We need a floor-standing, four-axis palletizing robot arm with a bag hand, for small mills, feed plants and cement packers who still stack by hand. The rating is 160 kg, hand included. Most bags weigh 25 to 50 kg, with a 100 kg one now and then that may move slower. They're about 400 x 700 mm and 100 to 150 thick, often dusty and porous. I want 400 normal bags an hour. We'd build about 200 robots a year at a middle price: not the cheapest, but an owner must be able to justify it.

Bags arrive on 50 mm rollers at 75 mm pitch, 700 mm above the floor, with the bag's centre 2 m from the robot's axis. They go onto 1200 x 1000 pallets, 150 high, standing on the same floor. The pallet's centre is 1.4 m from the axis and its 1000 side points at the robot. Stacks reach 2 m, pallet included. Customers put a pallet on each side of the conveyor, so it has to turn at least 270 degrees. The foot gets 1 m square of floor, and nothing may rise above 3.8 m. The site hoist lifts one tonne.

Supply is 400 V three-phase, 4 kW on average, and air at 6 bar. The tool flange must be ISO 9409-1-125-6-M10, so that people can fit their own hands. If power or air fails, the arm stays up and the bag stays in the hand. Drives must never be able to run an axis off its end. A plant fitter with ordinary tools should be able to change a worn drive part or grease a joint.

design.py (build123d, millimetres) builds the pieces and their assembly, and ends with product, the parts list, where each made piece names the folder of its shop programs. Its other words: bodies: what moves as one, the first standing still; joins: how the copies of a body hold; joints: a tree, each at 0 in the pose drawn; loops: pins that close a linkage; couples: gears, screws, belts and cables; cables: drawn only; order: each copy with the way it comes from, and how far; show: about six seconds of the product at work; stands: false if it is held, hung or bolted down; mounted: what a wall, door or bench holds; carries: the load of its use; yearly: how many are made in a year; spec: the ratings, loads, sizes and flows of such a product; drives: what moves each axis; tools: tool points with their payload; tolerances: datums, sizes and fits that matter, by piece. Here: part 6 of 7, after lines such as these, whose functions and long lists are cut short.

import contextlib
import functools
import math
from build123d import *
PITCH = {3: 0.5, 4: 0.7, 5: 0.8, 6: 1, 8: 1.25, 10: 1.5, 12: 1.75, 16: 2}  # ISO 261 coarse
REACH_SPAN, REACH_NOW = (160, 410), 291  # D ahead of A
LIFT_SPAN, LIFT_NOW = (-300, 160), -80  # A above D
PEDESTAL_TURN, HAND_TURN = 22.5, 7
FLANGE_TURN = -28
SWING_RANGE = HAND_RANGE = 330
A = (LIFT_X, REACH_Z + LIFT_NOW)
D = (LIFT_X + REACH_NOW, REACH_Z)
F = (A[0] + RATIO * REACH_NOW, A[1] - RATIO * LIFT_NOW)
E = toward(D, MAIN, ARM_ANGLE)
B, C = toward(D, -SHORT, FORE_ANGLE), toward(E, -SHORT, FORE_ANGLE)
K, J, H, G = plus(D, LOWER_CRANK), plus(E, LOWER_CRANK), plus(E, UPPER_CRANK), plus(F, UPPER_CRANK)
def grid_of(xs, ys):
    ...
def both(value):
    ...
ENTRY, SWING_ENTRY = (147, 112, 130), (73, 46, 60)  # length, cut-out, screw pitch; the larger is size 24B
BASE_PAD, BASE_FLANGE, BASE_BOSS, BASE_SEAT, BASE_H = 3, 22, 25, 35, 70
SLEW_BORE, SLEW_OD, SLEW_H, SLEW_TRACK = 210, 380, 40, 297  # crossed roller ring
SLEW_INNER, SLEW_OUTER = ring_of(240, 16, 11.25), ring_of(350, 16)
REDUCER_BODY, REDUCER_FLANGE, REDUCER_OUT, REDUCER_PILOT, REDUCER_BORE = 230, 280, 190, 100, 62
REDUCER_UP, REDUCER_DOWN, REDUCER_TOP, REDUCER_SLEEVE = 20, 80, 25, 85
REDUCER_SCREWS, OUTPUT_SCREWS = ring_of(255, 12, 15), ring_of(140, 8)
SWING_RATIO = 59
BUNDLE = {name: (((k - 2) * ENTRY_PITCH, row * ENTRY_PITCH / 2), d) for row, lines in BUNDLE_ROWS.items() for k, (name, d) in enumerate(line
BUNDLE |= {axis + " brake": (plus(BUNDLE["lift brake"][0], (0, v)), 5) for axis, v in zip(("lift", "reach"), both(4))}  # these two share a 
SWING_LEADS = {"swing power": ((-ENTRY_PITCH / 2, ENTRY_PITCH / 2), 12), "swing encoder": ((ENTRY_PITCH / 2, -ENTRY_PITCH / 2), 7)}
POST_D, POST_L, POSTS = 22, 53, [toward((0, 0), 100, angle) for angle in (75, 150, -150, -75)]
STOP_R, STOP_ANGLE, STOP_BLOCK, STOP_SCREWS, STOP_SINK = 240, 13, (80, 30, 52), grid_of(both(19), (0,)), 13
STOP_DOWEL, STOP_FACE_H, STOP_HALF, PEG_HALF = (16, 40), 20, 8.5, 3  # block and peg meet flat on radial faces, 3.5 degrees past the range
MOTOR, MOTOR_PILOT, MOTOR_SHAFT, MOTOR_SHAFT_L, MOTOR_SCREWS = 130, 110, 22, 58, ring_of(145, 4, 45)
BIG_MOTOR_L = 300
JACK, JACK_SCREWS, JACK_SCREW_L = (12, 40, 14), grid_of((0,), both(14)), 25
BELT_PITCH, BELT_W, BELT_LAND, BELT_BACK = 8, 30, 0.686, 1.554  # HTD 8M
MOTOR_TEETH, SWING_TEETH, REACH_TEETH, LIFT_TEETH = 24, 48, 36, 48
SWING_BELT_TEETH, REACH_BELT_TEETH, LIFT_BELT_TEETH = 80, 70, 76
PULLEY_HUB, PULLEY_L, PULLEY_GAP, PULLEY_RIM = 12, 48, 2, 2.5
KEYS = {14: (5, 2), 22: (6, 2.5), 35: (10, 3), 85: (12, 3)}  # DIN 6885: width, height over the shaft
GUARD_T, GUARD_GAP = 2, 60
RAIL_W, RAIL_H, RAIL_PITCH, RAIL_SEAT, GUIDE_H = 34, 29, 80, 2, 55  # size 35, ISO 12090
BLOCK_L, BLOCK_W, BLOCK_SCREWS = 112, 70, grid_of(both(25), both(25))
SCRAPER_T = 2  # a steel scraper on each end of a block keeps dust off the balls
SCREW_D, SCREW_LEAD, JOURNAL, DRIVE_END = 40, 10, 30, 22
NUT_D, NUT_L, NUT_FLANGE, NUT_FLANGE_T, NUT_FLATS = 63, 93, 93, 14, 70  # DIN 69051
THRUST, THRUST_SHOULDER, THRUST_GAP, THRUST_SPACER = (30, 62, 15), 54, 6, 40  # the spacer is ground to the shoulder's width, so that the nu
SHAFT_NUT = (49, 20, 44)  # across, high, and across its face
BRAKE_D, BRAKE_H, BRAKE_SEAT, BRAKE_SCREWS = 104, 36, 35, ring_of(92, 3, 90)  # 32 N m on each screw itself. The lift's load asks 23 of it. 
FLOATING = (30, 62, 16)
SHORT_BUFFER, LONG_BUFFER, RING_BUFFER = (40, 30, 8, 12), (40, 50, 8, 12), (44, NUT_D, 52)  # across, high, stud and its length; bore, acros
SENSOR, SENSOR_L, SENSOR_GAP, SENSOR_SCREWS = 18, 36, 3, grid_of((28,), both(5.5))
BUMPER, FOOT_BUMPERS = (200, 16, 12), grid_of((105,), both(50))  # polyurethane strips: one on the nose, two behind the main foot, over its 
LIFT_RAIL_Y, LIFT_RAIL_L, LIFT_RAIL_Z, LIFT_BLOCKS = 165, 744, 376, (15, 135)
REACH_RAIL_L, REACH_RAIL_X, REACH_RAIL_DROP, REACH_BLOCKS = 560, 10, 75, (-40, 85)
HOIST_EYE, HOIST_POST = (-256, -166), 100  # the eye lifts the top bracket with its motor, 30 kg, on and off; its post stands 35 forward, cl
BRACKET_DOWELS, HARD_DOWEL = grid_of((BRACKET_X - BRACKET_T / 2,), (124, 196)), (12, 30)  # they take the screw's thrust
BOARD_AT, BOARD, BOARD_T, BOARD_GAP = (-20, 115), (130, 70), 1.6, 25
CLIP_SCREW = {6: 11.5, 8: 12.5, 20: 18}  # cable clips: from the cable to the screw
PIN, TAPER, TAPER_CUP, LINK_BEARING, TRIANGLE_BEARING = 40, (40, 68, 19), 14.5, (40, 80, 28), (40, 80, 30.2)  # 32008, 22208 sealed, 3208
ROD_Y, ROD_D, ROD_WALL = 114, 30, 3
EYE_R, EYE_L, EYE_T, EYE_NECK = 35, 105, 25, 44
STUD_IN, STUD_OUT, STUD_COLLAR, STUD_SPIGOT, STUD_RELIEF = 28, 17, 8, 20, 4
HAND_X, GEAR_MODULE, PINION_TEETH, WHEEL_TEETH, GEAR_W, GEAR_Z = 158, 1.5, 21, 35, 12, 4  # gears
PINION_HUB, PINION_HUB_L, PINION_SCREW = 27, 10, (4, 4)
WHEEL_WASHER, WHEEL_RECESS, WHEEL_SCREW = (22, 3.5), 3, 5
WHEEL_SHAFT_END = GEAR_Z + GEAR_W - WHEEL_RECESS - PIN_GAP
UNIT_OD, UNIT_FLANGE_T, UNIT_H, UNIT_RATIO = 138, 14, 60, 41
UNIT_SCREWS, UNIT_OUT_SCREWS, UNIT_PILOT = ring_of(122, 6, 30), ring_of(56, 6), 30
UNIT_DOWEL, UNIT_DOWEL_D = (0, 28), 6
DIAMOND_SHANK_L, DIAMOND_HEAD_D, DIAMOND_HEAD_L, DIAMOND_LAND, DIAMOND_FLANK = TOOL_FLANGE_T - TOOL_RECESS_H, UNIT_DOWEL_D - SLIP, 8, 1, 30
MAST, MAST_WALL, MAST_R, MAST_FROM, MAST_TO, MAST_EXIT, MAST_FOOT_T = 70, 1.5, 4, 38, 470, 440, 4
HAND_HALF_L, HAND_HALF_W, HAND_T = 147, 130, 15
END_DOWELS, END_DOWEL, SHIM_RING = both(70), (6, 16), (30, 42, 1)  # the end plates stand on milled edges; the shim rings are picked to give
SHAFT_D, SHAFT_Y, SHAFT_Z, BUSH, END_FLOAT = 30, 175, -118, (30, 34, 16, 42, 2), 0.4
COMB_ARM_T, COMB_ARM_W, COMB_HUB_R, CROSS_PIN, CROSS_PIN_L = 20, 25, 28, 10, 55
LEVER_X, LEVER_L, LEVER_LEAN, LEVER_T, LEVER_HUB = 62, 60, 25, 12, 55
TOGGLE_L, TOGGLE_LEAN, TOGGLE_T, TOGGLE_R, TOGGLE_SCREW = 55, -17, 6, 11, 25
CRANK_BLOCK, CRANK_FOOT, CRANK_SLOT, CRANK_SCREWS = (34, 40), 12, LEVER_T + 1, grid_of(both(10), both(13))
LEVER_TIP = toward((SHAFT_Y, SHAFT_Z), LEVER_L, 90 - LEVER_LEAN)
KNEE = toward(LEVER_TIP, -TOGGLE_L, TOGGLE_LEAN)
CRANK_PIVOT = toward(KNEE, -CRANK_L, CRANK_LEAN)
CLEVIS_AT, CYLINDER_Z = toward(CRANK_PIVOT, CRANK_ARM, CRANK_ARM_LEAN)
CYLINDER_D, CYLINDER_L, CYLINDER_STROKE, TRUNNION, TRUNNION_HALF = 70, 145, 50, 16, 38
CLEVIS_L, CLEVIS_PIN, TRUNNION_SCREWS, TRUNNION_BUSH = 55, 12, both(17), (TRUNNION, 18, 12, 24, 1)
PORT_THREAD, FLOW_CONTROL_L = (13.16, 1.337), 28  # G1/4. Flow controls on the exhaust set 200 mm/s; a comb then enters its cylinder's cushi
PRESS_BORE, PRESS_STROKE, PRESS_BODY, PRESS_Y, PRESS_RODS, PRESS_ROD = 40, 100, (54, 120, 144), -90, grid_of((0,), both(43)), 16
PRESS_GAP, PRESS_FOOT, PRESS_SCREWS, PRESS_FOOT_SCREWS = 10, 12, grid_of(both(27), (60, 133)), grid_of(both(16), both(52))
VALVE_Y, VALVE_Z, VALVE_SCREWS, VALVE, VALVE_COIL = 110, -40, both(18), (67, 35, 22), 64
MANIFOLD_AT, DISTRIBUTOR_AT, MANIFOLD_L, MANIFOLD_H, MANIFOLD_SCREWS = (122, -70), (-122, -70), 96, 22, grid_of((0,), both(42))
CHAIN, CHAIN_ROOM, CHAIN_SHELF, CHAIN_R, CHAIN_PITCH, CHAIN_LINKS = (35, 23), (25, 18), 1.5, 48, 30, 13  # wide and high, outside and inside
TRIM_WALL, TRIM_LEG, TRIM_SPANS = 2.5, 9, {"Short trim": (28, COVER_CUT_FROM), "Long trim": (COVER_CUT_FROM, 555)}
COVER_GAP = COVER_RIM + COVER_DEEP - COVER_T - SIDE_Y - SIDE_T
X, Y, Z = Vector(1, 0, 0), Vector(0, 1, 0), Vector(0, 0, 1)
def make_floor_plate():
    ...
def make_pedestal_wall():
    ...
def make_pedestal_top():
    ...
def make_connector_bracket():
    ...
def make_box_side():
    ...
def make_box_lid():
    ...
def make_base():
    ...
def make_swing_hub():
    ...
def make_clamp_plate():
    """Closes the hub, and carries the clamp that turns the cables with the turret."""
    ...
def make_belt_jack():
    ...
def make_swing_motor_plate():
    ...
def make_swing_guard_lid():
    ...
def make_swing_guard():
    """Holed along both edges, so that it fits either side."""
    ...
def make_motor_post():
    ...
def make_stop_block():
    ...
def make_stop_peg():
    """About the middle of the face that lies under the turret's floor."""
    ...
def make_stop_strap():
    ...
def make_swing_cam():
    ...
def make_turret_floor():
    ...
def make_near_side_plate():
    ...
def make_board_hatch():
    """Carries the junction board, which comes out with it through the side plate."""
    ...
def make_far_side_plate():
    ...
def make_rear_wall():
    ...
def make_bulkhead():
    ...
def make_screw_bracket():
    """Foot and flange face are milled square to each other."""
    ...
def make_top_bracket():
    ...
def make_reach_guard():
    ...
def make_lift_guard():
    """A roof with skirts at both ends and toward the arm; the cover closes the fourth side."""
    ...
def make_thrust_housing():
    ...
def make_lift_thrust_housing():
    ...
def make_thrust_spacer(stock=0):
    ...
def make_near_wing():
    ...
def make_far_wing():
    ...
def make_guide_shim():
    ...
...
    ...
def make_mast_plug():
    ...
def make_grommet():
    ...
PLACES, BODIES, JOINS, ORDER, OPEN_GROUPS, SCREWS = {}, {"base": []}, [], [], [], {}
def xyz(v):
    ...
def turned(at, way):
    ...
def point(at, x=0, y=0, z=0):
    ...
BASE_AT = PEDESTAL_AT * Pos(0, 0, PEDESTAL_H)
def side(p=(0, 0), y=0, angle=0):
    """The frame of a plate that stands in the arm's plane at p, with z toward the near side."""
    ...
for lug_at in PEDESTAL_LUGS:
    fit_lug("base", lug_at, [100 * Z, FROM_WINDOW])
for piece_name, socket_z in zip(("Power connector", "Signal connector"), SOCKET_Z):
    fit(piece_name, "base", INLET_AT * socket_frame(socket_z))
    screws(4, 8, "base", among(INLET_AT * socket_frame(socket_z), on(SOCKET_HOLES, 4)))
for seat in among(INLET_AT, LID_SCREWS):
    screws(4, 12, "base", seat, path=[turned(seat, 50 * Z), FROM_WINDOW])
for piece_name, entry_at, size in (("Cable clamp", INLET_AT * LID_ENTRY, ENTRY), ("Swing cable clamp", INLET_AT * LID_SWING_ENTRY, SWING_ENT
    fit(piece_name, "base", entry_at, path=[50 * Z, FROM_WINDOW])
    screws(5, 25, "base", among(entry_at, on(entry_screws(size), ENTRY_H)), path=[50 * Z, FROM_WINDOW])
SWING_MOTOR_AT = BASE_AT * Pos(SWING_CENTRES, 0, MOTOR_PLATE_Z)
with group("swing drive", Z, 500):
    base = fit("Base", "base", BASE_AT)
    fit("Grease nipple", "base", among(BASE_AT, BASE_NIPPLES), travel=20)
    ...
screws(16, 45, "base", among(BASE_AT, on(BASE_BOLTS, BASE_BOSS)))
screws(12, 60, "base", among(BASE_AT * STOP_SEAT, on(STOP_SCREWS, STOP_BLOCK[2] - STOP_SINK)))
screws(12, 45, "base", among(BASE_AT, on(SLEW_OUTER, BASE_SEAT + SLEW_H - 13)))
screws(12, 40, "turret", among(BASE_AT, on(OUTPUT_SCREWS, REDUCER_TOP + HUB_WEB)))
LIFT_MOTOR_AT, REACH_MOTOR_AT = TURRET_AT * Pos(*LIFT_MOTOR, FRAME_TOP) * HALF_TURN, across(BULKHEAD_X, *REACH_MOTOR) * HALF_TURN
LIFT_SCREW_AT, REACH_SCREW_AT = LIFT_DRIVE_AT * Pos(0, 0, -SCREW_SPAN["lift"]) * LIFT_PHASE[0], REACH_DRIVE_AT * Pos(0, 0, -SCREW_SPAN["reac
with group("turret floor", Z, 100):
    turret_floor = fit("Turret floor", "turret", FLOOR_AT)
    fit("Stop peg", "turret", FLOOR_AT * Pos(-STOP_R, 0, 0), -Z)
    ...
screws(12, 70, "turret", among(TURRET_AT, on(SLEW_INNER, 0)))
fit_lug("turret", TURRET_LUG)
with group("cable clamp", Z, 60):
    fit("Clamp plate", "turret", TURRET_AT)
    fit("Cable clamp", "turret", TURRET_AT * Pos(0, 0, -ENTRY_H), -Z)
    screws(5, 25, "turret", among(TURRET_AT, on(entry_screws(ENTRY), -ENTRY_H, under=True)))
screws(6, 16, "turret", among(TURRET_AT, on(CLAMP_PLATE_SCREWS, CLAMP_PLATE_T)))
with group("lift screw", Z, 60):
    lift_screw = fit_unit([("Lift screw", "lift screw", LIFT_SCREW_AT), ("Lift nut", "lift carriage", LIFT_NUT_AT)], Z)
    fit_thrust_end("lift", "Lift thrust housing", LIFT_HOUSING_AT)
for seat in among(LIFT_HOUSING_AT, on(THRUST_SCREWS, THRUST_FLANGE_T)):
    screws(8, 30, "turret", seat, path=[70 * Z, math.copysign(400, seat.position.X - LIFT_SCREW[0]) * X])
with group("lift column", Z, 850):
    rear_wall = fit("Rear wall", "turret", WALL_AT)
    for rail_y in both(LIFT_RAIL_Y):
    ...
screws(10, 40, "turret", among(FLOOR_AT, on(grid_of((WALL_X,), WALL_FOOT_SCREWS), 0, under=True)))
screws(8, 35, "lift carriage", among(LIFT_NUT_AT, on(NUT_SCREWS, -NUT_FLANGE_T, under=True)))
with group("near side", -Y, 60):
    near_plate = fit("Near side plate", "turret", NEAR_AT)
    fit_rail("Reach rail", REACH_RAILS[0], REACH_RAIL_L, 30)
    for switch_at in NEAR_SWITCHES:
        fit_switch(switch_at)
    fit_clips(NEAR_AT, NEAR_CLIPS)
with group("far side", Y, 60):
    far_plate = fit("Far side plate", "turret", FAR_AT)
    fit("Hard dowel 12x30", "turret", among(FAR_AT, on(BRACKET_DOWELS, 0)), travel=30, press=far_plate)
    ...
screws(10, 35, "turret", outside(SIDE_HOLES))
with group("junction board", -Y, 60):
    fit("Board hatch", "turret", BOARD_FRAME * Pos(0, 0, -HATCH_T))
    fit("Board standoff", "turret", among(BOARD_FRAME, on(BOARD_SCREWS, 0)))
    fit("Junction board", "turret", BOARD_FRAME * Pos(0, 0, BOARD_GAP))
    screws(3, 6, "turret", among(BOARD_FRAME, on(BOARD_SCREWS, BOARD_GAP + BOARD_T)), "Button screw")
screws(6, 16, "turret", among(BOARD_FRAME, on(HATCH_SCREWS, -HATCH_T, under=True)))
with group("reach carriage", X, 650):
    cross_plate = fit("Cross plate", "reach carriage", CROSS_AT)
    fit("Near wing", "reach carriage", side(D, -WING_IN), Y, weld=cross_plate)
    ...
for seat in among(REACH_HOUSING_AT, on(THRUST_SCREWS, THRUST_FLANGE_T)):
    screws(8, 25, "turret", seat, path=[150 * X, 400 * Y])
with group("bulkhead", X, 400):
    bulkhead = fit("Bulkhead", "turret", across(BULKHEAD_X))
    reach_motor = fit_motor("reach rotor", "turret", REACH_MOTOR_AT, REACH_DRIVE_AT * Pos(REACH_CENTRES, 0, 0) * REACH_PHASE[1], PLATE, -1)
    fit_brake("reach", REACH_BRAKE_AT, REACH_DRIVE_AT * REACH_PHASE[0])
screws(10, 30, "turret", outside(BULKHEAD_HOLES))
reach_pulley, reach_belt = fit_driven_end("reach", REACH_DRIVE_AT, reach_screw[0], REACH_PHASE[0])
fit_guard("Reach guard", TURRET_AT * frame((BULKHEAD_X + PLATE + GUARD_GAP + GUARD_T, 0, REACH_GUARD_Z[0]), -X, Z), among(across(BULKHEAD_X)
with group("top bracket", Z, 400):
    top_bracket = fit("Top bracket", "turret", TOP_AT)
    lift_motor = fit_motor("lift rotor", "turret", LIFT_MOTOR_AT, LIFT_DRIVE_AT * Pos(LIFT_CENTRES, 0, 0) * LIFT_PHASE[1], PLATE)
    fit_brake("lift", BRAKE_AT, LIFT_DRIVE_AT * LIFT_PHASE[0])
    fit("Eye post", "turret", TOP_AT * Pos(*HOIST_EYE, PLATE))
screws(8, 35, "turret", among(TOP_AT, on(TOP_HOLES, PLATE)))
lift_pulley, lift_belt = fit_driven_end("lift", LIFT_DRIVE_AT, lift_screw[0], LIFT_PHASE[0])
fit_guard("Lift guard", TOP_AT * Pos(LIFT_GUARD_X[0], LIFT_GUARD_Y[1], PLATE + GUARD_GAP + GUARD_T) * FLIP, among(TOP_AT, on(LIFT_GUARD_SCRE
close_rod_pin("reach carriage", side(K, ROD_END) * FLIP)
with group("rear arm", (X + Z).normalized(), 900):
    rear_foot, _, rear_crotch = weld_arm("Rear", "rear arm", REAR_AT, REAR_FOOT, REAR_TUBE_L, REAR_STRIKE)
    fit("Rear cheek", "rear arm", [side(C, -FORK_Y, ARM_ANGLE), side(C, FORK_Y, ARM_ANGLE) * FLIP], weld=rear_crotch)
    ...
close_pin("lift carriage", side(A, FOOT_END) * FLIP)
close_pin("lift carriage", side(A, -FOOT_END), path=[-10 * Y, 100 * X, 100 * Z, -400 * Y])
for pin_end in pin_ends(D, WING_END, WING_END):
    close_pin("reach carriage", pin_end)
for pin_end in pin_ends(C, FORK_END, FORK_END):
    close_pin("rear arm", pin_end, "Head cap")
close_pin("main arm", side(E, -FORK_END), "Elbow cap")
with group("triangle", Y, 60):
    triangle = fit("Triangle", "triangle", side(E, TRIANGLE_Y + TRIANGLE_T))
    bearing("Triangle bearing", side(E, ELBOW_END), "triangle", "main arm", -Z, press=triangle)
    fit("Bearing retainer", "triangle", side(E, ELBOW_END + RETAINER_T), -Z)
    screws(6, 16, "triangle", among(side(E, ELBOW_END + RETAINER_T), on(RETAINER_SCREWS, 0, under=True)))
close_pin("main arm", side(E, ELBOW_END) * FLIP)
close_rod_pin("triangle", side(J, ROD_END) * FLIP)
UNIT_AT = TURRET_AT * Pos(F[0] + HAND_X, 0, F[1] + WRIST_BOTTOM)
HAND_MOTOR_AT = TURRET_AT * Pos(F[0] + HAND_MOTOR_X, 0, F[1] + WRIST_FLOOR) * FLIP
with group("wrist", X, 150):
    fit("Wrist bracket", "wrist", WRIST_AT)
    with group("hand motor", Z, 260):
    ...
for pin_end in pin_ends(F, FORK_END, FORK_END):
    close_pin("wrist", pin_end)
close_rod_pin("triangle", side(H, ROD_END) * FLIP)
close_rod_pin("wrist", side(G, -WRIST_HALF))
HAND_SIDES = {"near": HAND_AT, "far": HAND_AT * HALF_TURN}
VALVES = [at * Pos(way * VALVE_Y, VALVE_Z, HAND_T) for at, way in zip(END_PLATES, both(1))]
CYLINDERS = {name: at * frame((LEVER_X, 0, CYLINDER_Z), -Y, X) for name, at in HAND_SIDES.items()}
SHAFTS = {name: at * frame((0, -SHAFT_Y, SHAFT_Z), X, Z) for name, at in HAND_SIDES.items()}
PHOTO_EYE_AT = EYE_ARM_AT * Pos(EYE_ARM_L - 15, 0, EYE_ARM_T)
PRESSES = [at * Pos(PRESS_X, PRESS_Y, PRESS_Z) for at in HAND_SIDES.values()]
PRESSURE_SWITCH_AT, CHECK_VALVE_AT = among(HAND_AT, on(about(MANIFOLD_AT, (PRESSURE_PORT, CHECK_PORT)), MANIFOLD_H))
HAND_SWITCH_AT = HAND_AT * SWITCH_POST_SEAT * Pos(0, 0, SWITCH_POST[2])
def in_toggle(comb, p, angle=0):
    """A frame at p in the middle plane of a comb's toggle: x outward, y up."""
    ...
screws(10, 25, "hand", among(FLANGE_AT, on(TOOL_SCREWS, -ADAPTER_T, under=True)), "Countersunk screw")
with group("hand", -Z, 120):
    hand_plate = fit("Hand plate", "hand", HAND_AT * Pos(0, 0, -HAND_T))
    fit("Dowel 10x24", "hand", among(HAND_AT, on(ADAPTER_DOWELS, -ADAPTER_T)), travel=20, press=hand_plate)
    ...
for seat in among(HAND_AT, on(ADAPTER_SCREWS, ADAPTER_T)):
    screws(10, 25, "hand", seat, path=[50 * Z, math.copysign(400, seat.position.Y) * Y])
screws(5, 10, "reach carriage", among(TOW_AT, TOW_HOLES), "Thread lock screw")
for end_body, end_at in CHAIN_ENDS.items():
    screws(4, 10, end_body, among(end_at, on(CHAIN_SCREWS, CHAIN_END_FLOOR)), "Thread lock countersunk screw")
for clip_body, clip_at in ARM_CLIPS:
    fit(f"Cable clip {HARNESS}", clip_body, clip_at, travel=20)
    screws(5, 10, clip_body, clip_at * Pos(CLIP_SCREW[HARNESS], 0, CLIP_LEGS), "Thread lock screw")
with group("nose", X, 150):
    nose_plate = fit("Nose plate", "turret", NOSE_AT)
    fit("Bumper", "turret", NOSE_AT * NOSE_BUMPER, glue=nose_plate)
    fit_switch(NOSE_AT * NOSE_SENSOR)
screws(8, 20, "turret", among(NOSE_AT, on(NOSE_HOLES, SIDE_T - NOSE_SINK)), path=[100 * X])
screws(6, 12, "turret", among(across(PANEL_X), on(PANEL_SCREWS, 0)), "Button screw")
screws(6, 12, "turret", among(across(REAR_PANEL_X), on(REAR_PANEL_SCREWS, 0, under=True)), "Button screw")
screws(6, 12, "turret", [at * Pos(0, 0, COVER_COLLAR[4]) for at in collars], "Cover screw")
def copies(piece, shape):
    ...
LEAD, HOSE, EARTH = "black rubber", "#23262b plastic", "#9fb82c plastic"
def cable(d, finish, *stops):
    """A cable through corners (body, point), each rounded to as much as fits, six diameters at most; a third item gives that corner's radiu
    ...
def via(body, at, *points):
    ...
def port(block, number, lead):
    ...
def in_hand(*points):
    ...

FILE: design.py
CHECKED_AIR = via("hand", CHECK_VALVE_AT, (0, 0, CHECK_VALVE_H), (0, 0, CHECK_VALVE_H + 18)) + in_hand((95, -118, 62), (-130, -118, 58))
for valve_at, start in zip(VALVES, (port(MANIFOLD_AT, 0, 26)[::-1], CHECKED_AIR)):
    supply = VALVE_PORTS[0]
    cable(6, HOSE, *start, *via("hand", valve_at, (supply[0], 58 - VALVE_Z, supply[2]), supply))
COMB_VALVE, PRESS_VALVE = VALVES

for outlet, (comb, cylinder_port), lane in zip(VALVE_PORTS[1:], grid_of(HAND_SIDES, CYLINDER_PORTS), (-4, 12, -12, 4)):
    cable(6, HOSE, *via("hand", COMB_VALVE, outlet, (outlet[0], -70, outlet[2])), *in_hand((HAND_HALF_L + HAND_T + outlet[2], lane, -172), (100, lane, -172)),
          *via(comb + " barrel", CYLINDERS[comb], *[(0, y, cylinder_port[2]) for y in (-172 - CYLINDER_Z, cylinder_port[1] - FLOW_CONTROL_L)]))
PRESS_LANES = [[(-8, -95), (-132, -8, -95), (-132, -8, -65)], [(-8, -183), (-132, -8, -183)], [(-16, -200), (132, 22, -200), (132, 22, -65)], [(0, -194), (132, 10, -183)]]
for outlet, (press_at, press_port), (first, *lane) in zip(VALVE_PORTS[1:], grid_of(PRESSES[::-1], PRESS_PORTS), PRESS_LANES):
    cable(6, HOSE, *via("hand", PRESS_VALVE, outlet, (outlet[0], -52, outlet[2])), *in_hand((-HAND_HALF_L - HAND_T - outlet[2], *first), *lane), *via("hand", press_at, press_port))
for valve_at, numbers, lane in zip(VALVES, ((5, 6), (0, 1)), ([(110, -126, 48), (-70, -126, 48)], [])):
    for coil_x, number in zip(both(VALVE_COIL), numbers):
        top = VALVE[2] + VALVE_PLUG_H
        cable(4, LEAD, *via("hand", valve_at, (coil_x, 0, top), (coil_x, 0, top + 20), (coil_x / 3, 75, top - 10), (coil_x / 6, 90, 0)), *in_hand(*lane), *port(DISTRIBUTOR_AT, number, 20))
cable(4, LEAD, *via("hand", PHOTO_EYE_AT, (-15, 0, 11), (-32, 0, 11)), *in_hand((222, -155, 60), (230, -140, 0), (180, -135, 15), (-60, -118, 40)), *port(DISTRIBUTOR_AT, 7, 26))
cable(4, LEAD, *via("hand", PRESSURE_SWITCH_AT, (0, 0, PRESSURE_SWITCH_H), (0, 0, PRESSURE_SWITCH_H + 14)), *in_hand((96, -50, 62), (88, -84, 56), (60, -110, 44), (-60, -110, 44)), *port(DISTRIBUTOR_AT, 8, 20))
cable(4, LEAD, *via("hand", HAND_SWITCH_AT, (SENSOR_L, 0, SENSOR / 2), (SENSOR_L + 24, 0, SENSOR / 2)), *in_hand((-116, 30, 55)), *port(DISTRIBUTOR_AT, 9, 23))
for comb, number, lane in zip(HAND_SIDES, (4, 2), ([(LEVER_X, 142, 30), (-130, 115, 30)], [(-LEVER_X, -142, 62)])):
    cable(3, LEAD, *via(comb + " barrel", CYLINDERS[comb], (0, REED_AT[1] + 2, REED_AT[2]), (0, REED_AT[1] + 2, -142)), *in_hand(*lane), *port(DISTRIBUTOR_AT, number, 30))


# ================================================================ product
CREAM, WHITE, BLUE, SKY, GREY, BLACK = "#f3eedb paint", "#f2f1ee paint", "#1760d8 paint", "#55d2f2 paint", "#cfd3d2 paint", "black paint"
S235, S355, C45, CRMO, ALU, DC01 = "mild steel S235", "structural steel S355", "steel C45", "alloy steel 42CrMo4", "aluminium 6061-T6", "steel DC01"
MADE = [
    (S235, WHITE, "Floor plate", "Pedestal wall", "Pedestal top", "Connector bracket", "Box side", "Box lid"),
    (S355, WHITE, "Comb bar", "Finger", "Bag guide", "Stop block"),
    ("cast iron", BLUE, "Base"),
    (S235, BLUE, "Turret floor", "Near side plate", "Far side plate", "Rear wall", "Bulkhead", "Screw bracket", "Top bracket", "Swing motor plate", "Bearing retainer", "Clamp plate", "Belt jack", "Swing cam"),
    (S355, BLUE, "Near wing", "Far wing", "Cross plate", "Reach nut plate", "Slide plate", "Lift lug", "Far lift lug", "Nut shelf", "Short link", "Lower rod", "Upper rod", "Rod stud", "Rod eye"),
    (S355, BLUE, "Lever", "Lever hub", "Crank", "Toggle link", "Link stop"),
    (S355, CREAM, "Main foot", "Rear foot", "Shoulder", "Main crotch", "Rear crotch", "Near cheek", "Far cheek", "Rear cheek", "Packing", "Foot hub", "Forearm hub", "Forearm side", "Forearm top", "Forearm bottom",
     "Strike plate"),
    (S355, SKY, "Main tube", "Rear tube"),
    (C45, "blackened steel", "Swing hub", "Motor post", "Stop peg", "Thrust housing", "Lift thrust housing"),
    (S355, "blackened steel", "Stop strap", "Hand stop", "Crank block"),
    (C45, "zinc steel", "End washer", "Rod washer", "Rod spacer", "Wrist rod spacer", "Tool flange", "Comb shaft", "Link spacer"),
    (S355, "ground steel", "Foot sleeve", "Forearm sleeve", "Thrust spacer"),
    (CRMO, "ground steel", "Fork pin", "Foot pin", "Reach pin", "Elbow pin", "Rod pin", "Wrist rod pin", "Short spacer", "Long spacer", "Pinion", "Gear wheel"),
    (C45, BLUE, "Elbow cap", "Head cap"),
    (ALU, BLUE, "Triangle", "Comb arm", "Board hatch"),
    (ALU, "aluminium", "Hand adapter", "Hand plate", "End plate", "Trunnion block", "Switch post"),
    ("aluminium A356", CREAM, "Wrist bracket"),
    (S355, GREY, "Mast", "Mast foot", "Regulator pad"),
    (S355, BLACK, "Eye arm", "Nose plate"),
    (DC01, BLUE, "Swing guard", "Swing guard lid", "Reach guard", "Lift guard"),
    (DC01, "bright steel", "Guide shim"),
    (DC01, CREAM, "Front panel", "Rear panel"),
    ("ABS", "#f3eedb plastic", "Near cover", "Far cover"),
    ("rubber", "#e9e6da rubber", "Guide pad"),
    ("FR4", "green", "Junction board"),
    (ALU, "aluminium", "Chain tray"),
    (S235, BLUE, "Tow angle"),
]
PIECES = {name: {"folder": name.lower().replace(" ", "_"), "material": material, "finish": finish} for material, finish, *names in MADE for name in names}


def buy(piece, name, material, finish, grams, threads=(), **words):
    PIECES[piece] = {"bought": name, "material": material, "finish": finish, "grams": round(grams, 1), **({"threads": list(threads)} if threads else {}), **words}


def thread(d, start, end, male=False, pitch=None):
    return {"male": male, "d": d, "pitch": pitch or PITCH[d], "from": list(start), "to": list(end)}


def holes(d, points, start, end):
    return [thread(d, (*p, start), (*p, end)) for p in points]


PIECES |= SCREWS
PIECES |= {"Set screw": {"bought": "ISO4026 M6x8"}, "Jack screw": {"bought": f"ISO4017 M6x{JACK_SCREW_L}"}, "Washer M8": {"bought": "ISO7089 M8"}, "Lock nut M16": {"bought": "ISO4035 M16"}}
PIECES["Pinion set screw"] = {"bought": "ISO4026 M{}x{}".format(*PINION_SCREW)}
PIECES |= {f"Stop nut M{d}": {"bought": f"ISO7040 M{d}"} for d in (8, 10)}
PIECES |= {"Dowel " + size: {"bought": "ISO2338 " + size} for size in ("6x16", "8x30", "10x24")}
buy("Eye bolt", "eye bolt DIN580 M12, 340 kg, steel C15E, zinc-plated", "forged steel C15E", "zinc steel", 163, [thread(12, (0, 0, 0), (0, 0, -EYE_BOLT_SHANK), True)])
for d, length in (HARD_DOWEL, STOP_DOWEL):
    buy(f"Hard dowel {d}x{length}", f"hardened parallel pin ISO 8734 {d} x {length}, m6", "bearing steel 100Cr6", "ground steel", 0.0061 * d * d * length)
buy("Pull dowel 8x30", "hardened parallel pin with extraction thread ISO 8735 8 x 30, m6", "bearing steel 100Cr6", "ground steel", 10.3)
buy("Diamond pin", f"hardened locating pin, straight, shank {UNIT_DOWEL_D} m6 x {DIAMOND_SHANK_L}, diamond head {DIAMOND_HEAD_D:g} x {DIAMOND_HEAD_L}", "bearing steel 100Cr6", "ground steel", 3.2)
for piece_name, label, outer_grams, inner_grams in (("Taper bearing", "taper roller bearing 32008, 40 x 68 x 19", 89, 181), ("Link bearing", "spherical roller bearing 22208, sealed, 40 x 80 x 28, static 90 kN", 300, 270),
                                                    ("Triangle bearing", "double row angular contact bearing 3208-2RS, 40 x 80 x 30.2", 330, 260),
                                                    ("Thrust bearing", "angular contact ball screw bearing 30 x 62 x 15, 60 degrees, 29 kN, sealed, ground for sets", 130, 95),
                                                    ("Rod bearing", "spherical plain bearing GE 25, 25 x 42 x 20, PTFE-lined, sealed, static 127 kN", 55, 60),
                                                    ("Floating bearing", "deep groove ball bearing 6206-2RS, 30 x 62 x 16", 115, 85)):
    buy(piece_name + " outer ring", label, "bearing steel 100Cr6", "ground steel", outer_grams)
    buy(piece_name + " inner ring", label, "bearing steel 100Cr6", "ground steel", inner_grams)
SLEWING_RING = "bolted crossed roller bearing 210 x 380 x 40, static 281 kN"
buy("Slewing ring outer ring", SLEWING_RING, "bearing steel", "ground steel", 11895)
buy("Slewing ring inner ring", SLEWING_RING, "bearing steel", "ground steel", 9405, holes(12, SLEW_INNER, SLEW_H, 0))
for axis_name, rail_l in (("Lift", LIFT_RAIL_L), ("Reach", REACH_RAIL_L)):
    thread_l, tail = SCREW_THREAD[axis_name.lower()], SCREW_TAIL[axis_name.lower()]
    label = f"profile rail and carriage 35, standard, reference edges on both sides, {rail_l} long, 49.5 kN, steel scrapers {SCRAPER_T} thick on both ends of the carriage"
    buy(axis_name + " rail", label, "bearing steel", "ground steel", 6.3 * rail_l)
    buy(axis_name + " guide block", label, "bearing steel", "ground steel", 1520, holes(8, BLOCK_SCREWS, GUIDE_H, GUIDE_H - 12))
    label = f"ball screw and nut {SCREW_D} x {SCREW_LEAD}, thread {thread_l} long, six circuits, 86.5 kN, scrapers in both ends of the nut, screw ends machined to order"
    buy(axis_name + " screw", label, "bearing steel", "bright steel", 9 * thread_l + 5.5 * tail + 500,
        [thread(SCREW_D, (0, 0, 0), (0, 0, thread_l), True, SCREW_LEAD), thread(JOURNAL, (0, 0, -tail - SHAFT_NUT[1] - 2), (0, 0, 3 - tail), True, 1.5)])
    buy(axis_name + " nut", label, "bearing steel", "grey steel", 1471, [thread(SCREW_D, (0, 0, -NUT_FLANGE_T), (0, 0, NUT_L - NUT_FLANGE_T), pitch=SCREW_LEAD)])
for piece_name, label, case_grams, rotor_grams in (
        ("Large motor", "AC servo motor 130 frame, 400 V 3.8 kW, 15 N m at 2500 rpm, top 3000 rpm, with 24 V 20 N m brake and absolute encoder", 14000, 3300),
        ("Hand motor", "AC servo motor 60 frame, 400 V 0.6 kW, 1.9 N m at 3000 rpm, top 5000 rpm, with shaft seal, 24 V brake and absolute encoder", 2000, 500)):
    buy(piece_name, label, "aluminium, iron and copper", BLACK, case_grams)
    buy(piece_name + " rotor", label, "steel and magnets", "bright steel", rotor_grams)
SCREW_BRAKE = f"spring-applied holding brake, 24 V 30 W, 32 N m, bore {BRAKE_SEAT} with keyway"
buy("Screw brake", SCREW_BRAKE, "steel and copper", "zinc steel", 1500)
buy("Screw brake disc", SCREW_BRAKE, "steel and friction lining", "grey steel", 250)
SWING_REDUCER = f"hollow cycloidal reducer, {SWING_RATIO} to 1, 1600 N m rated, 4000 N m peak, bore {REDUCER_BORE}"
buy("Swing reducer case", SWING_REDUCER, "ductile iron", "grey steel", 19500, holes(10, POSTS, -REDUCER_DOWN, 24 - REDUCER_DOWN))
buy("Swing reducer output", SWING_REDUCER, "alloy steel", "bright steel", 9200, holes(12, OUTPUT_SCREWS, REDUCER_TOP, REDUCER_TOP - 24))
buy("Swing reducer input", SWING_REDUCER, "alloy steel", "bright steel", 4900)
HAND_REDUCER = f"cycloidal reducer with output bearing and input shaft, {UNIT_RATIO} to 1, 245 N m rated, 784 N m tilting"
buy("Hand reducer housing", HAND_REDUCER, "alloy steel", "bright steel", 2600)
buy("Hand reducer output", HAND_REDUCER, "bearing steel", "bright steel", 840, holes(8, UNIT_OUT_SCREWS, -UNIT_H, 13 - UNIT_H))
buy("Hand reducer input", HAND_REDUCER, "alloy steel", "bright steel", 500, holes(WHEEL_SCREW, [(0, 0)], WHEEL_SHAFT_END, 0))
buy("Wheel washer", "countersunk shaft end washer {} x {}, for M{}".format(*WHEEL_WASHER, WHEEL_SCREW), "steel", "blackened steel", 9)
for piece_name, teeth, bore, grams in (("Motor pulley", MOTOR_TEETH, MOTOR_SHAFT, 740), ("Reach pulley", REACH_TEETH, DRIVE_END, 1750), ("Lift pulley", LIFT_TEETH, DRIVE_END, 3200),
                                       ("Swing pulley", SWING_TEETH, REDUCER_SLEEVE, 1860)):
    buy(piece_name, f"timing pulley HTD 8M, {teeth} teeth, 30 mm belt, bore {bore}, keyway", "steel", "blackened steel", grams,
        [thread(6, (bore / 2 + KEYS[bore][1] + 0.3, 0, PULLEY_HUB / 2), (bore / 2 + PULLEY_HUB_WALL, 0, PULLEY_HUB / 2))])
for piece_name, teeth in (("Swing belt", SWING_BELT_TEETH), ("Reach belt", REACH_BELT_TEETH), ("Lift belt", LIFT_BELT_TEETH)):
    buy(piece_name, f"timing belt round-tooth 8 mm, 30 wide, endless, {teeth * BELT_PITCH} long, {teeth} teeth", "rubber", "black rubber", 1.15 * teeth, flexible=True)
for piece_name, d, length in (("Board standoff", 3, BOARD_GAP), ("Cover standoff", 6, COVER_GAP), ("Long standoff", 6, GUARD_GAP), ("Eye post", 12, HOIST_POST)):
    flats, stud, deep = STANDOFFS[d]
    buy(piece_name, f"steel spacer bolt M{d} x {length}, stud {stud}, hexagon {flats}", "steel", "zinc steel", 0.0066 * flats**2 * length,
        [thread(d, (0, 0, 0), (0, 0, -stud), True), thread(d, (0, 0, length), (0, 0, length - deep))])
CYLINDER = "round air cylinder 63 x 50, front trunnions, rod clevis, adjustable air cushions 20 long at both ends, magnetic piston and switch, 1870 N at 6 bar"
buy("Cylinder barrel", CYLINDER, "stainless steel 304 and aluminium", "aluminium", 950, [thread(PORT_THREAD[0], (x, y, z), (x, y + 10, z), pitch=PORT_THREAD[1]) for x, y, z in CYLINDER_PORTS])
buy("Cylinder rod", CYLINDER, "steel and aluminium", "chrome", 620)
buy("Flow control", "one-way flow control valve G1/4, throttles the exhaust, push-in for 6 mm tube", "brass", "nickel", 34, [thread(PORT_THREAD[0], (0, 0, 0), (0, 0, -8), True, PORT_THREAD[1])])
PRESS_CYLINDER = f"guided air cylinder {PRESS_BORE} x {PRESS_STROKE}, two guide rods, plain bearings, 750 N at 6 bar"
buy("Press cylinder", PRESS_CYLINDER, "aluminium", "aluminium", 1750)
buy("Press slide", PRESS_CYLINDER, "steel and aluminium", "chrome", 1200, holes(6, PRESS_FOOT_SCREWS, -PRESS_GAP - PRESS_FOOT, -PRESS_GAP))
buy("Valve", "pneumatic solenoid valve 5/2, G1/4, 24 V DC 3 W, two coils, with a push-in fitting and two double ones", "aluminium", "black plastic", 330,
    holes(3, grid_of(both(VALVE_COIL), (VALVE_PLUG_SCREW,)), VALVE[2], VALVE[2] - 8))
buy("Valve plug", "coil plug connector EN 175301-803 form B, 24 V, with brass terminals and gland", "PA6 and brass", "#f0641e plastic", 22)
buy("Air manifold", "air manifold block with two push-in fittings and two ports M10x1", "aluminium", "aluminium", 100,
    [thread(10, (*p, MANIFOLD_H), (*p, MANIFOLD_H - 10), pitch=1) for p in (PRESSURE_PORT, CHECK_PORT)])
buy("Check valve", "non-return valve M10x1, push-in for 6 mm tube", "brass", "nickel", 22, [thread(10, (0, 0, 0), (0, 0, -8), True, 1)])
buy("Pressure switch", "pressure switch M10x1, 1 to 10 bar, set to 4, 24 V 0.5 A", "brass and PA", "black plastic", 50, [thread(10, (0, 0, 0), (0, 0, -8), True, 1)])
buy("Signal distributor", "passive sensor and valve distributor, 24 V, ten M8 sockets, each on its own pin of a 12-pole M12 trunk socket", "PBT", "#30343a plastic", 100)
buy("Regulator", "air pressure regulator G1/4, 0.5 to 8 bar, with bracket and push-in fittings", "aluminium", WHITE, 190)
buy("Air inlet", "lockable 3/2 sleeve valve, shut-off and exhaust, bulkhead M16, with coupling plug, for 8 mm tube", "brass", "nickel", 170, [thread(16, (0, 0, 0), (0, 0, -22), True)])
buy("Power connector", "power inlet, heavy-duty panel connector size 24B, modular: four 3-pole modules 690 V 40 A, a 12-pole module 10 A, earth 10 mm2, coded", "aluminium and PC", "#9a9fa3 paint", 420)
buy("Signal connector", "heavy-duty panel connector size 24B, 64 poles, 250 V 10 A, coded", "aluminium and PC", "#9a9fa3 paint", 320)
buy("Cable clamp", "split cable entry frame size 24B, ten slit inserts with strain relief, one of them twin, IP54", "PA and elastomer", "black plastic", 170)
buy("Swing cable clamp", "split cable entry frame 46 x 36, four slit inserts with strain relief, IP54", "PA and elastomer", "black plastic", 85)
buy("Earth lug", "bare ring terminal 10 mm2, M6", "copper, tinned", "tin", 3.6)
for d in CLIP_SCREW:
    buy(f"Cable clip {d}", f"cushioned cable clamp for {d} mm, steel band 12 wide, screw M5", "steel", "zinc steel", 3.2 + 0.33 * d)
ENERGY_CHAIN = "energy chain R{}, {} x {} inside, with shelf, {} links of pitch {}, two steel end brackets with strain relief".format(CHAIN_R, *CHAIN_ROOM, CHAIN_LINKS, CHAIN_PITCH)
buy("Energy chain", ENERGY_CHAIN, "PA66-GF30", "black plastic", 0.4 * CHAIN_LINKS * CHAIN_PITCH)
buy("Chain end", ENERGY_CHAIN, "steel", "zinc steel", 68)
buy("Overtravel switch", "inductive proximity switch 18 x 18 x 36, 24 V 10 mA, PNP, normally closed, 5 mm range", "PBT", "#e8a31c plastic", 30)
for piece_name in ("Swing switch", "Link switch"):
    buy(piece_name, "inductive proximity switch M12 x 60, 24 V 10 mA, PNP, normally closed, 4 mm range", "brass and PBT", "nickel", 30, [thread(12, (0, 0, 0), (0, 0, SWING_SWITCH_L), True, 1)])
buy("Photo-eye", "diffuse photoelectric sensor M12, 24 V 20 mA, PNP", "brass and PBT", "black plastic", 35, [thread(12, (0, 0, 0), (0, 0, -26), True, 1)])
buy("Eye nut", "hex lock nut M12x1, 17 across flats, 4 high", "brass", "nickel", 4, [thread(12, (0, 0, 0), (0, 0, 4), pitch=1)])
buy("Shaft nut", "precision lock nut KMT 6, M30x1.5, 49 x 20, three locking pins, axial static 160 kN", "steel", "blackened steel", 170, [thread(JOURNAL, (0, 0, 0), (0, 0, SHAFT_NUT[1]), pitch=1.5)])
buy("Shim ring", "shim ring DIN 988 {} x {} x {}".format(*SHIM_RING), "steel", "bright steel", 5.3)
buy("Circlip", "shaft circlip DIN 471 30 x 1.5, groove 28.6 x 1.6", "spring steel", "blackened steel", 3.3, flexible=True)
buy("Bore circlip", "bore circlip DIN 472 42 x 1.75, groove 44.5 x 1.85", "spring steel", "blackened steel", 5.4, flexible=True)
buy("Clevis pin", "spring-clip bolt 12 for a clevis 24 wide", "steel and spring steel", "zinc steel", 32)
buy("Lever bush", "dry-running plastic bush 12 x 14 x 12, 80 MPa static", "PA66 and PTFE", "#30343a plastic", 0.7)
buy("Spring pin", f"slotted roll pin {CROSS_PIN} x {CROSS_PIN_L}, heavy", "spring steel", "blackened steel", 20)
for length in (TOGGLE_SCREW, CRANK_BLOCK[1]):
    buy(f"Shoulder screw {length}", f"shoulder screw ISO 7379 12 x {length}, M10", "alloy steel", "blackened steel", 25 + 0.9 * length,
        [thread(10, (0, 0, -length), (0, 0, -length - SHOULDER_THREAD), True)])
buy("Grease nipple", "grease nipple DIN 71412 A, M6x1", "steel", "zinc steel", 2.5, [thread(6, (0, 0, 0), (0, 0, -5.5), True)])
buy("Pivot seal", "rotary shaft seal 50 x 68 x 7, type A, nbr", "rubber", "black rubber", 25)
buy("Comb bush", "flanged dry-running plastic bush 30 x 34 x 16, flange 42, 80 MPa static", "PA66 and PTFE", "#30343a plastic", 6)
buy("Trunnion bush", "flanged dry-running plastic bush 16 x 18 x 12, flange 24, 80 MPa static", "PA66 and PTFE", "#30343a plastic", 1.2)
buy("Cover collar", "flanged spacer collar for M6, 6.4 x 7.6 x 4, flange 16 x 1", "steel", CREAM, 1.6)
for piece_name, (d, high, stud, stud_l) in (("Short buffer", SHORT_BUFFER), ("Long buffer", LONG_BUFFER)):
    buy(piece_name, f"polyurethane buffer {d} x {high} with M{stud} stud", "rubber", "black rubber", 5 + d * d * high / 1100, [thread(stud, (0, 0, 0), (0, 0, -stud_l), True)])
buy("Ring buffer", "polyurethane ring buffer {} x {} x {}, for ball screw nuts".format(*RING_BUFFER), "rubber", "black rubber", 95)
buy("Bumper", "polyurethane bumper strip, 90 Shore A, {} x {} x {}".format(*BUMPER), "rubber", "black rubber", 45)
buy("Mast plug", f"tube end plug for tube {MAST} x {MAST} x {MAST_WALL}", "polyethylene", "#cfd3d2 plastic", 28)
buy("Grommet", f"rubber grommet for a 24 mm hole, 24 x 18, {MAST_WALL} mm panel", "rubber", "black rubber", 2.8, flexible=True)
for piece_name, (start, end) in TRIM_SPANS.items():
    buy(piece_name, f"push-on edge protector for 3 mm sheet, with steel clip core, {end - start} long", "rubber", "black rubber", 0.08 * (end - start), flexible=True)
buy("Rod tie", "cable tie 4.8 x 250, nylon, 220 N", "PA66", "natural white nylon", 1.3, flexible=True)
buy("Mast tie", "cable tie 4.8 x 370, nylon, 220 N", "PA66", "natural white nylon", 2.2, flexible=True)
PIECES["Rod stud"]["threads"] = [thread(16, (0, 0, 4), (0, 0, STUD_IN + STUD_OUT), True)]
PIECES["Rod eye"]["threads"] = [thread(16, (EYE_L, 0, EYE_T / 2), (EYE_L - STUD_IN - 8, 0, EYE_T / 2))]


def hinge(name, parent, child, at, way=Z, **words):
    return {"name": name, "type": "hinge", "on": parent, "moves": child, "at": point(at), "axis": xyz(turned(at, way)), **words}


def slide(name, parent, child, at, way, span):
    return {**hinge(name, parent, child, at, way), "type": "slide", "range": list(span)}


def pinned(first, second, at, way=Z):
    return {"between": [first, second], "at": point(at), "axis": xyz(turned(at, way))}


SWING_MIDDLE = PEDESTAL_TURN + STOP_ANGLE - 90

JOINTS = [
    hinge("swing", "base", "turret", BASE_AT * Pos(0, 0, BASE_SEAT + SLEW_H / 2), range=[SWING_MIDDLE + end for end in both(SWING_RANGE / 2)]),
    slide("reach", "turret", "reach carriage", side(D), X, [end - REACH_NOW for end in REACH_SPAN]),
    slide("lift", "turret", "lift carriage", side(A), Y, [end - LIFT_NOW for end in LIFT_SPAN]),
    hinge("main arm pivot", "reach carriage", "main arm", side(D)),
    hinge("elbow", "main arm", "forearm", side(E)),
    hinge("rear arm pivot", "lift carriage", "rear arm", side(A)),
    hinge("link pivot", "rear arm", "short links", side(B)),
    hinge("triangle pivot", "main arm", "triangle", side(E, ELBOW_END - TRIANGLE_BEARING[2] / 2)),
    hinge("lower rod pivot", "reach carriage", "lower rod", side(K, ROD_Y)),
    hinge("upper rod pivot", "triangle", "upper rod", side(H, ROD_Y)),
    hinge("wrist pivot", "forearm", "wrist", side(F)),
    hinge("hand", "wrist", "hand", UNIT_AT * Pos(0, 0, -UNIT_H / 2), range=[end - FLANGE_TURN for end in both(HAND_RANGE / 2)]),
    hinge("swing input", "base", "swing input", BASE_AT * Pos(0, 0, 10 - REDUCER_DOWN)),
    hinge("swing rotor", "base", "swing rotor", SWING_MOTOR_AT),
    hinge("reach screw", "turret", "reach screw", REACH_SCREW_AT),
    hinge("reach rotor", "turret", "reach rotor", REACH_MOTOR_AT),
    hinge("lift screw", "turret", "lift screw", LIFT_SCREW_AT),
    hinge("lift rotor", "turret", "lift rotor", LIFT_MOTOR_AT),
    hinge("hand input", "wrist", "hand input", UNIT_AT),
    hinge("hand rotor", "wrist", "hand rotor", HAND_MOTOR_AT, -Z),
    slide("press", "hand", "press", PRESSES[0], Z, (-PRESS_STROKE, 0)),
]
LOOPS = [pinned("short links", "reach carriage", side(D)), pinned("rear arm", "forearm", side(C)), pinned("lower rod", "triangle", side(J, ROD_Y)), pinned("upper rod", "wrist", side(G, ROD_Y))]
for comb in HAND_SIDES:
    JOINTS += [hinge(comb + " comb", "hand", comb + " comb", SHAFTS[comb]), hinge(comb + " trunnion", "hand", comb + " barrel", CYLINDERS[comb], X),
               slide(comb + " grip", comb + " barrel", comb + " piston", CYLINDERS[comb], Z, (-CYLINDER_STROKE, 0)),
               hinge(comb + " crank", "hand", comb + " crank", in_toggle(comb, CRANK_PIVOT)), hinge(comb + " knee", comb + " crank", comb + " links", in_toggle(comb, KNEE))]
    LOOPS += [pinned(comb + " piston", comb + " crank", CYLINDERS[comb] * Pos(0, 0, CLEVIS_AT), X), pinned(comb + " links", comb + " comb", in_toggle(comb, LEVER_TIP))]

COUPLES = [
    {"follows": "swing input", "drive": "swing", "ratio": -SWING_RATIO, "between": [reducer[2], reducer[1]], "unit": True},
    {"follows": "swing rotor", "drive": "swing input", "between": [swing_motor[2], swing_pulley], "belt": swing_belt},
    {"follows": "reach screw", "drive": "reach", "ratio": -360 / SCREW_LEAD, "between": reach_screw, "unit": True},
    {"follows": "reach rotor", "drive": "reach screw", "between": [reach_motor[2], reach_pulley], "belt": reach_belt},
    {"follows": "lift screw", "drive": "lift", "ratio": -360 / SCREW_LEAD, "between": lift_screw, "unit": True},
    {"follows": "lift rotor", "drive": "lift screw", "between": [lift_motor[2], lift_pulley], "belt": lift_belt},
    {"follows": "hand input", "drive": "hand", "ratio": -UNIT_RATIO, "between": [hand_unit[2], hand_unit[1]], "unit": True},
    {"follows": "hand rotor", "drive": "hand input", "ratio": -WHEEL_TEETH / PINION_TEETH, "between": pinion + gear_wheel},
]
DRIVES = [
    {"joint": "swing", "by": list(swing_motor[:2]), "rated": 1400, "peak": 4000, "speed": 150, "brake": True},  # 15 N m x 2 x 59, at 80 %
    {"joint": "reach", "by": list(reach_motor[:2]), "rated": 12300, "peak": 27700, "speed": 330, "brake": True},  # 15 N m x 1.5 on a lead of 10, at 87 %; 2 m/s at the wrist
    {"joint": "lift", "by": list(lift_motor[:2]), "rated": 16400, "peak": 37000, "speed": 250, "brake": True},  # 15 N m x 2 on a lead of 10, at 87 %; 1.25 m/s at the wrist
    {"joint": "hand", "by": hand_motor, "rated": 100, "peak": 300, "speed": 300, "brake": True},  # 1.9 N m x 35 / 21 x 41, at 78 %
    *[{"joint": comb + " grip", "by": toggles[comb][0], "rated": 1550, "peak": 1550, "speed": 200} for comb in HAND_SIDES],  # at 5 bar; it opens with 1400 N
    {"joint": "press", "by": presses[0], "rated": 625, "peak": 625, "speed": 300},  # at 5 bar; the second cylinder adds as much
]
OPEN, SHUT = ({comb + " grip": stroke for comb in HAND_SIDES} for stroke in (-CYLINDER_STROKE, 0))
SHOW = [
    {"move": {**OPEN, "lift": 130, "reach": -20}, "seconds": 1},
    {"move": SHUT, "seconds": 0.4},
    {"move": {"press": -60}, "seconds": 0.3},
    {"move": {"lift": -130, "reach": -50}, "seconds": 1.2},
    {"move": {"swing": -110, "hand": 110, "reach": 40}, "seconds": 1.6},
    {"move": {"lift": -40}, "seconds": 0.6},
    {"move": {**OPEN, "press": 0}, "seconds": 0.4},
    {"move": {"swing": 0, "hand": 0, "reach": 0, "lift": 0, **SHUT}, "seconds": 1.4},
]

if __name__ == "__main__":
    assembly = Compound(children=[
        *copies("Floor plate", make_floor_plate()),  # Floor plate
        *copies("Pedestal wall", make_pedestal_wall()),  # Pedestal wall
        *copies("Pedestal top", make_pedestal_top()),  # Pedestal top
        *copies("Connector bracket", make_connector_bracket()),  # Connector bracket
        *copies("Box side", make_box_side()),  # Box side
        *copies("Box lid", make_box_lid()),  # Box lid
        *copies("Swing cable clamp", make_entry_frame(SWING_ENTRY, SWING_LEADS)),  # Swing cable clamp
        *copies("Earth lug", make_earth_lug()),  # Earth lug
        *copies("Power connector", make_panel_connector(12, 2, 2.5)),  # Power connector
        *copies("Signal connector", make_panel_connector(16, 4, 1.6)),  # Signal connector
        *copies("Air inlet", make_air_inlet()),  # Air inlet
        *copies("Lock nut M16", make_nut(16, 24, 8)),  # Lock nut M16
        *copies("Base", make_base()),  # Base
        *copies("Grease nipple", make_grease_nipple()),  # Grease nipple
        *copies("Swing reducer case", make_reducer_case()),  # Swing reducer case
        *copies("Swing reducer output", make_reducer_output()),  # Swing reducer output
        *copies("Swing reducer input", make_reducer_input()),  # Swing reducer input
        *copies("Swing guard lid", make_swing_guard_lid()),  # Swing guard lid
        *copies("Swing pulley", make_pulley(SWING_TEETH, REDUCER_SLEEVE)),  # Swing pulley
        *copies("Set screw", make_set_screw(6, 8)),  # Set screw
        *copies("Motor post", make_motor_post()),  # Motor post
        *copies("Swing motor plate", make_swing_motor_plate()),  # Swing motor plate
        *copies("Belt jack", make_belt_jack()),  # Belt jack
        *copies("Jack screw", make_jack_screw()),  # Jack screw
        *copies("Large motor", make_motor(BIG_MOTOR_L)),  # Large motor
        *copies("Large motor rotor", make_rotor(BIG_MOTOR_L)),  # Large motor rotor
        *copies("Washer M8", make_washer()),  # Washer M8
        *copies("Stop nut M8", make_stop_nut(8, 13, 6.8, 9.2)),  # Stop nut M8
        *copies("Motor pulley", make_pulley(MOTOR_TEETH, MOTOR_SHAFT)),  # Motor pulley
        *copies("Swing belt", make_belt(SWING_TEETH, SWING_BELT_TEETH)),  # Swing belt
        *copies("Swing guard", make_swing_guard()),  # Swing guard
        *copies("Stop block", make_stop_block()),  # Stop block
        *copies("Hard dowel 16x40", make_dowel(*STOP_DOWEL)),  # Hard dowel 16x40
        *copies("Swing cam", make_swing_cam()),  # Swing cam
        *copies("Short buffer", make_buffer(*SHORT_BUFFER)),  # Short buffer
        *copies("Long buffer", make_buffer(*LONG_BUFFER)),  # Long buffer
        *copies("Ring buffer", make_ring_buffer()),  # Ring buffer
        *copies("Slewing ring outer ring", make_slewing_outer_ring()),  # Slewing ring outer ring
        *copies("Slewing ring inner ring", make_slewing_inner_ring()),  # Slewing ring inner ring
        *copies("Swing hub", make_swing_hub()),  # Swing hub
        *copies("Clamp plate", make_clamp_plate()),  # Clamp plate
        *copies("Cable clamp", make_entry_frame(ENTRY, BUNDLE)),  # Cable clamp
        *copies("Turret floor", make_turret_floor()),  # Turret floor
        *copies("Stop peg", make_stop_peg()),  # Stop peg
        *copies("Stop strap", make_stop_strap()),  # Stop strap
        *copies("Swing switch", make_swing_switch()),  # Swing switch
        *copies("Dowel 8x30", make_dowel(8, 30)),  # Dowel 8x30
        *copies("Pull dowel 8x30", make_pull_dowel()),  # Pull dowel 8x30
        *copies("Overtravel switch", make_overtravel_switch()),  # Overtravel switch
        *copies("Lift screw", make_ball_screw("lift")),  # Lift screw
        *copies("Lift nut", make_ball_nut()),  # Lift nut
        *copies("Thrust housing", make_thrust_housing()),  # Thrust housing
        *copies("Lift thrust housing", make_lift_thrust_housing()),  # Lift thrust housing
        *copies("Thrust spacer", make_thrust_spacer()),  # Thrust spacer
        *copies("Thrust bearing outer ring", make_outer_ring(THRUST)),  # Thrust bearing outer ring
        *copies("Thrust bearing inner ring", make_inner_ring(THRUST)),  # Thrust bearing inner ring
        *copies("Shaft nut", make_shaft_nut()),  # Shaft nut
        *copies("Rear wall", make_rear_wall()),  # Rear wall
        *copies("Lift rail", make_rail(LIFT_RAIL_L)),  # Lift rail
        *copies("Lift guide block", make_guide_block()),  # Lift guide block
        *copies("Slide plate", make_slide_plate()),  # Slide plate
        *copies("Lift lug", make_lift_lug()),  # Lift lug
        *copies("Far lift lug", make_far_lift_lug()),  # Far lift lug
        *copies("Nut shelf", make_nut_shelf()),  # Nut shelf
        *copies("Near side plate", make_near_side_plate()),  # Near side plate
        *copies("Reach rail", make_rail(REACH_RAIL_L)),  # Reach rail
        *copies("Cable clip 8", make_cable_clip(8)),  # Cable clip 8
        *copies("Cable clip 6", make_cable_clip(6)),  # Cable clip 6
        *copies("Far side plate", make_far_side_plate()),  # Far side plate
        *copies("Cable clip 20", make_cable_clip(20)),  # Cable clip 20
        *copies("Board hatch", make_board_hatch()),  # Board hatch
        *copies("Board standoff", make_standoff(3, BOARD_GAP)),  # Board standoff
        *copies("Junction board", make_junction_board()),  # Junction board
        *copies("Cross plate", make_cross_plate()),  # Cross plate
        *copies("Near wing", make_near_wing()),  # Near wing
        *copies("Far wing", make_far_wing()),  # Far wing
        *copies("Reach nut plate", make_reach_nut_plate()),  # Reach nut plate
        *copies("Link stop", make_link_stop()),  # Link stop
        *copies("Link switch", make_swing_switch()),  # Link switch
        *copies("Guide shim", make_guide_shim()),  # Guide shim
        *copies("Reach guide block", make_guide_block()),  # Reach guide block
        *copies("Reach screw", make_ball_screw("reach")),  # Reach screw
        *copies("Reach nut", make_ball_nut()),  # Reach nut
        *copies("Screw bracket", make_screw_bracket()),  # Screw bracket
        *copies("Bulkhead", make_bulkhead()),  # Bulkhead
        *copies("Floating bearing outer ring", make_outer_ring(FLOATING)),  # Floating bearing outer ring
        *copies("Floating bearing inner ring", make_inner_ring(FLOATING)),  # Floating bearing inner ring
        *copies("Circlip", make_circlip()),  # Circlip
        *copies("Reach pulley", make_pulley(REACH_TEETH, DRIVE_END)),  # Reach pulley
        *copies("Reach belt", make_belt(REACH_TEETH, REACH_BELT_TEETH)),  # Reach belt
        *copies("Long standoff", make_standoff(6, GUARD_GAP)),  # Long standoff
        *copies("Reach guard", make_reach_guard()),  # Reach guard
        *copies("Top bracket", make_top_bracket()),  # Top bracket
        *copies("Screw brake", make_screw_brake()),  # Screw brake
        *copies("Screw brake disc", make_screw_brake_disc()),  # Screw brake disc
        *copies("Lift pulley", make_pulley(LIFT_TEETH, DRIVE_END)),  # Lift pulley
        *copies("Lift belt", make_belt(LIFT_TEETH, LIFT_BELT_TEETH)),  # Lift belt
        *copies("Lift guard", make_lift_guard()),  # Lift guard
        *copies("Eye post", make_standoff(12, HOIST_POST)),  # Eye post
        *copies("Eye bolt", make_eye_bolt()),  # Eye bolt
        *copies("Lower rod", make_lower_rod()),  # Lower rod
        *copies("Rod stud", make_rod_stud()),  # Rod stud
        *copies("Rod eye", make_rod_eye()),  # Rod eye
        *copies("Rod bearing outer ring", make_rod_race()),  # Rod bearing outer ring
        *copies("Rod bearing inner ring", make_rod_ball()),  # Rod bearing inner ring
        *copies("Bore circlip", make_bore_circlip()),  # Bore circlip
        *copies("Rod spacer", make_rod_spacer()),  # Rod spacer
        *copies("Rod pin", make_rod_pin()),  # Rod pin
        *copies("Rod washer", make_rod_washer()),  # Rod washer
        *copies("Rear foot", make_rear_foot()),  # Rear foot
        *copies("Shoulder", make_shoulder()),  # Shoulder
        *copies("Strike plate", make_strike_plate()),  # Strike plate
        *copies("Bumper", make_bumper()),  # Bumper
        *copies("Rear tube", make_rear_tube()),  # Rear tube
        *copies("Rear crotch", make_rear_crotch()),  # Rear crotch
        *copies("Rear cheek", make_rear_cheek()),  # Rear cheek
        *copies("Foot hub", make_foot_hub()),  # Foot hub
        *copies("Taper bearing outer ring", make_taper_cup()),  # Taper bearing outer ring
        *copies("Taper bearing inner ring", make_taper_cone()),  # Taper bearing inner ring
        *copies("Pivot seal", make_pivot_seal()),  # Pivot seal
        *copies("Short spacer", make_short_spacer()),  # Short spacer
        *copies("Foot sleeve", make_foot_sleeve()),  # Foot sleeve
        *copies("Foot pin", make_foot_pin()),  # Foot pin
        *copies("Short link", make_short_link()),  # Short link
        *copies("Link bearing outer ring", make_outer_ring(LINK_BEARING)),  # Link bearing outer ring
        *copies("Link bearing inner ring", make_inner_ring(LINK_BEARING)),  # Link bearing inner ring
        *copies("Link spacer", make_link_spacer()),  # Link spacer
        *copies("End washer", make_end_washer()),  # End washer
        *copies("Main foot", make_main_foot()),  # Main foot
        *copies("Main tube", make_main_tube()),  # Main tube
        *copies("Main crotch", make_main_crotch()),  # Main crotch
        *copies("Near cheek", make_near_cheek()),  # Near cheek
        *copies("Packing", make_packing()),  # Packing
        *copies("Far cheek", make_far_cheek()),  # Far cheek
        *copies("Reach pin", make_reach_pin()),  # Reach pin
        *copies("Forearm side", make_forearm_side()),  # Forearm side
        *copies("Forearm bottom", make_forearm_bottom()),  # Forearm bottom
        *copies("Forearm top", make_forearm_top()),  # Forearm top
        *copies("Forearm hub", make_forearm_hub()),  # Forearm hub
        *copies("Forearm sleeve", make_forearm_sleeve()),  # Forearm sleeve
        *copies("Long spacer", make_long_spacer()),  # Long spacer
        *copies("Fork pin", make_fork_pin()),  # Fork pin
        *copies("Head cap", make_head_cap()),  # Head cap
        *copies("Elbow pin", make_elbow_pin()),  # Elbow pin
        *copies("Elbow cap", make_elbow_cap()),  # Elbow cap
        *copies("Triangle", make_triangle()),  # Triangle
        *copies("Triangle bearing outer ring", make_outer_ring(TRIANGLE_BEARING)),  # Triangle bearing outer ring
        *copies("Triangle bearing inner ring", make_inner_ring(TRIANGLE_BEARING)),  # Triangle bearing inner ring
        *copies("Bearing retainer", make_bearing_retainer()),  # Bearing retainer
        *copies("Wrist bracket", make_wrist_bracket()),  # Wrist bracket
        *copies("Hand motor", make_hand_motor()),  # Hand motor
        *copies("Hand motor rotor", make_hand_rotor()),  # Hand motor rotor
        *copies("Pinion", make_pinion()),  # Pinion
        *copies("Pinion set screw", make_set_screw(*PINION_SCREW)),  # Pinion set screw
        *copies("Hand reducer housing", make_hand_reducer_housing()),  # Hand reducer housing
        *copies("Hand reducer output", make_hand_reducer_output()),  # Hand reducer output
        *copies("Hand reducer input", make_hand_reducer_input()),  # Hand reducer input
        *copies("Gear wheel", make_gear_wheel()),  # Gear wheel
        *copies("Wheel washer", make_wheel_washer()),  # Wheel washer
        *copies("Hand stop", make_hand_stop()),  # Hand stop
        *copies("Hard dowel 12x30", make_dowel(*HARD_DOWEL)),  # Hard dowel 12x30
        *copies("Dowel 6x16", make_dowel(6, 16)),  # Dowel 6x16
        *copies("Switch post", make_switch_post()),  # Switch post
        *copies("Tool flange", make_tool_flange()),  # Tool flange
        *copies("Diamond pin", make_diamond_pin()),  # Diamond pin
        *copies("Dowel 10x24", make_dowel(10, 24)),  # Dowel 10x24
        *copies("Mast", make_mast()),  # Mast
        *copies("Mast foot", make_mast_foot()),  # Mast foot
        *copies("Regulator pad", make_regulator_pad()),  # Regulator pad
        *copies("Grommet", make_grommet()),  # Grommet
        *copies("Mast plug", make_mast_plug()),  # Mast plug
        *copies("Regulator", make_regulator()),  # Regulator
        *copies("Upper rod", make_upper_rod()),  # Upper rod
        *copies("Wrist rod spacer", make_wrist_rod_spacer()),  # Wrist rod spacer
        *copies("Wrist rod pin", make_wrist_rod_pin()),  # Wrist rod pin
        *copies("Hand adapter", make_hand_adapter()),  # Hand adapter
        *copies("Hand plate", make_hand_plate()),  # Hand plate
        *copies("Air manifold", make_manifold(24, MANIFOLD_PORTS, [PRESSURE_PORT, CHECK_PORT])),  # Air manifold
        *copies("Check valve", make_check_valve()),  # Check valve
        *copies("Pressure switch", make_pressure_switch()),  # Pressure switch
        *copies("Signal distributor", make_distributor()),  # Signal distributor
        *copies("End plate", make_end_plate()),  # End plate
        *copies("Comb bush", make_flanged_bush(*BUSH)),  # Comb bush
        *copies("Valve", make_valve()),  # Valve
        *copies("Valve plug", make_valve_plug()),  # Valve plug
        *copies("Eye arm", make_eye_arm()),  # Eye arm
        *copies("Photo-eye", make_photo_eye()),  # Photo-eye
        *copies("Eye nut", make_nut(12, 17, 4)),  # Eye nut
        *copies("Cylinder barrel", make_cylinder_barrel()),  # Cylinder barrel
        *copies("Cylinder rod", make_cylinder_rod()),  # Cylinder rod
        *copies("Flow control", make_flow_control()),  # Flow control
        *copies("Trunnion block", make_trunnion_block()),  # Trunnion block
        *copies("Trunnion bush", make_flanged_bush(*TRUNNION_BUSH)),  # Trunnion bush
        *copies("Crank block", make_crank_block()),  # Crank block
        *copies("Crank", make_crank()),  # Crank
        *copies("Toggle link", make_toggle_link()),  # Toggle link
        *copies("Shoulder screw 25", make_shoulder_screw(TOGGLE_SCREW)),  # Shoulder screw 25
        *copies("Shoulder screw 40", make_shoulder_screw(CRANK_BLOCK[1])),  # Shoulder screw 40
        *copies("Stop nut M10", make_stop_nut(10, 16, 8.4, 11.4)),  # Stop nut M10
        *copies("Lever hub", make_lever_hub()),  # Lever hub
        *copies("Lever", make_lever()),  # Lever
        *copies("Lever bush", make_lever_bush()),  # Lever bush
        *copies("Comb shaft", make_comb_shaft()),  # Comb shaft
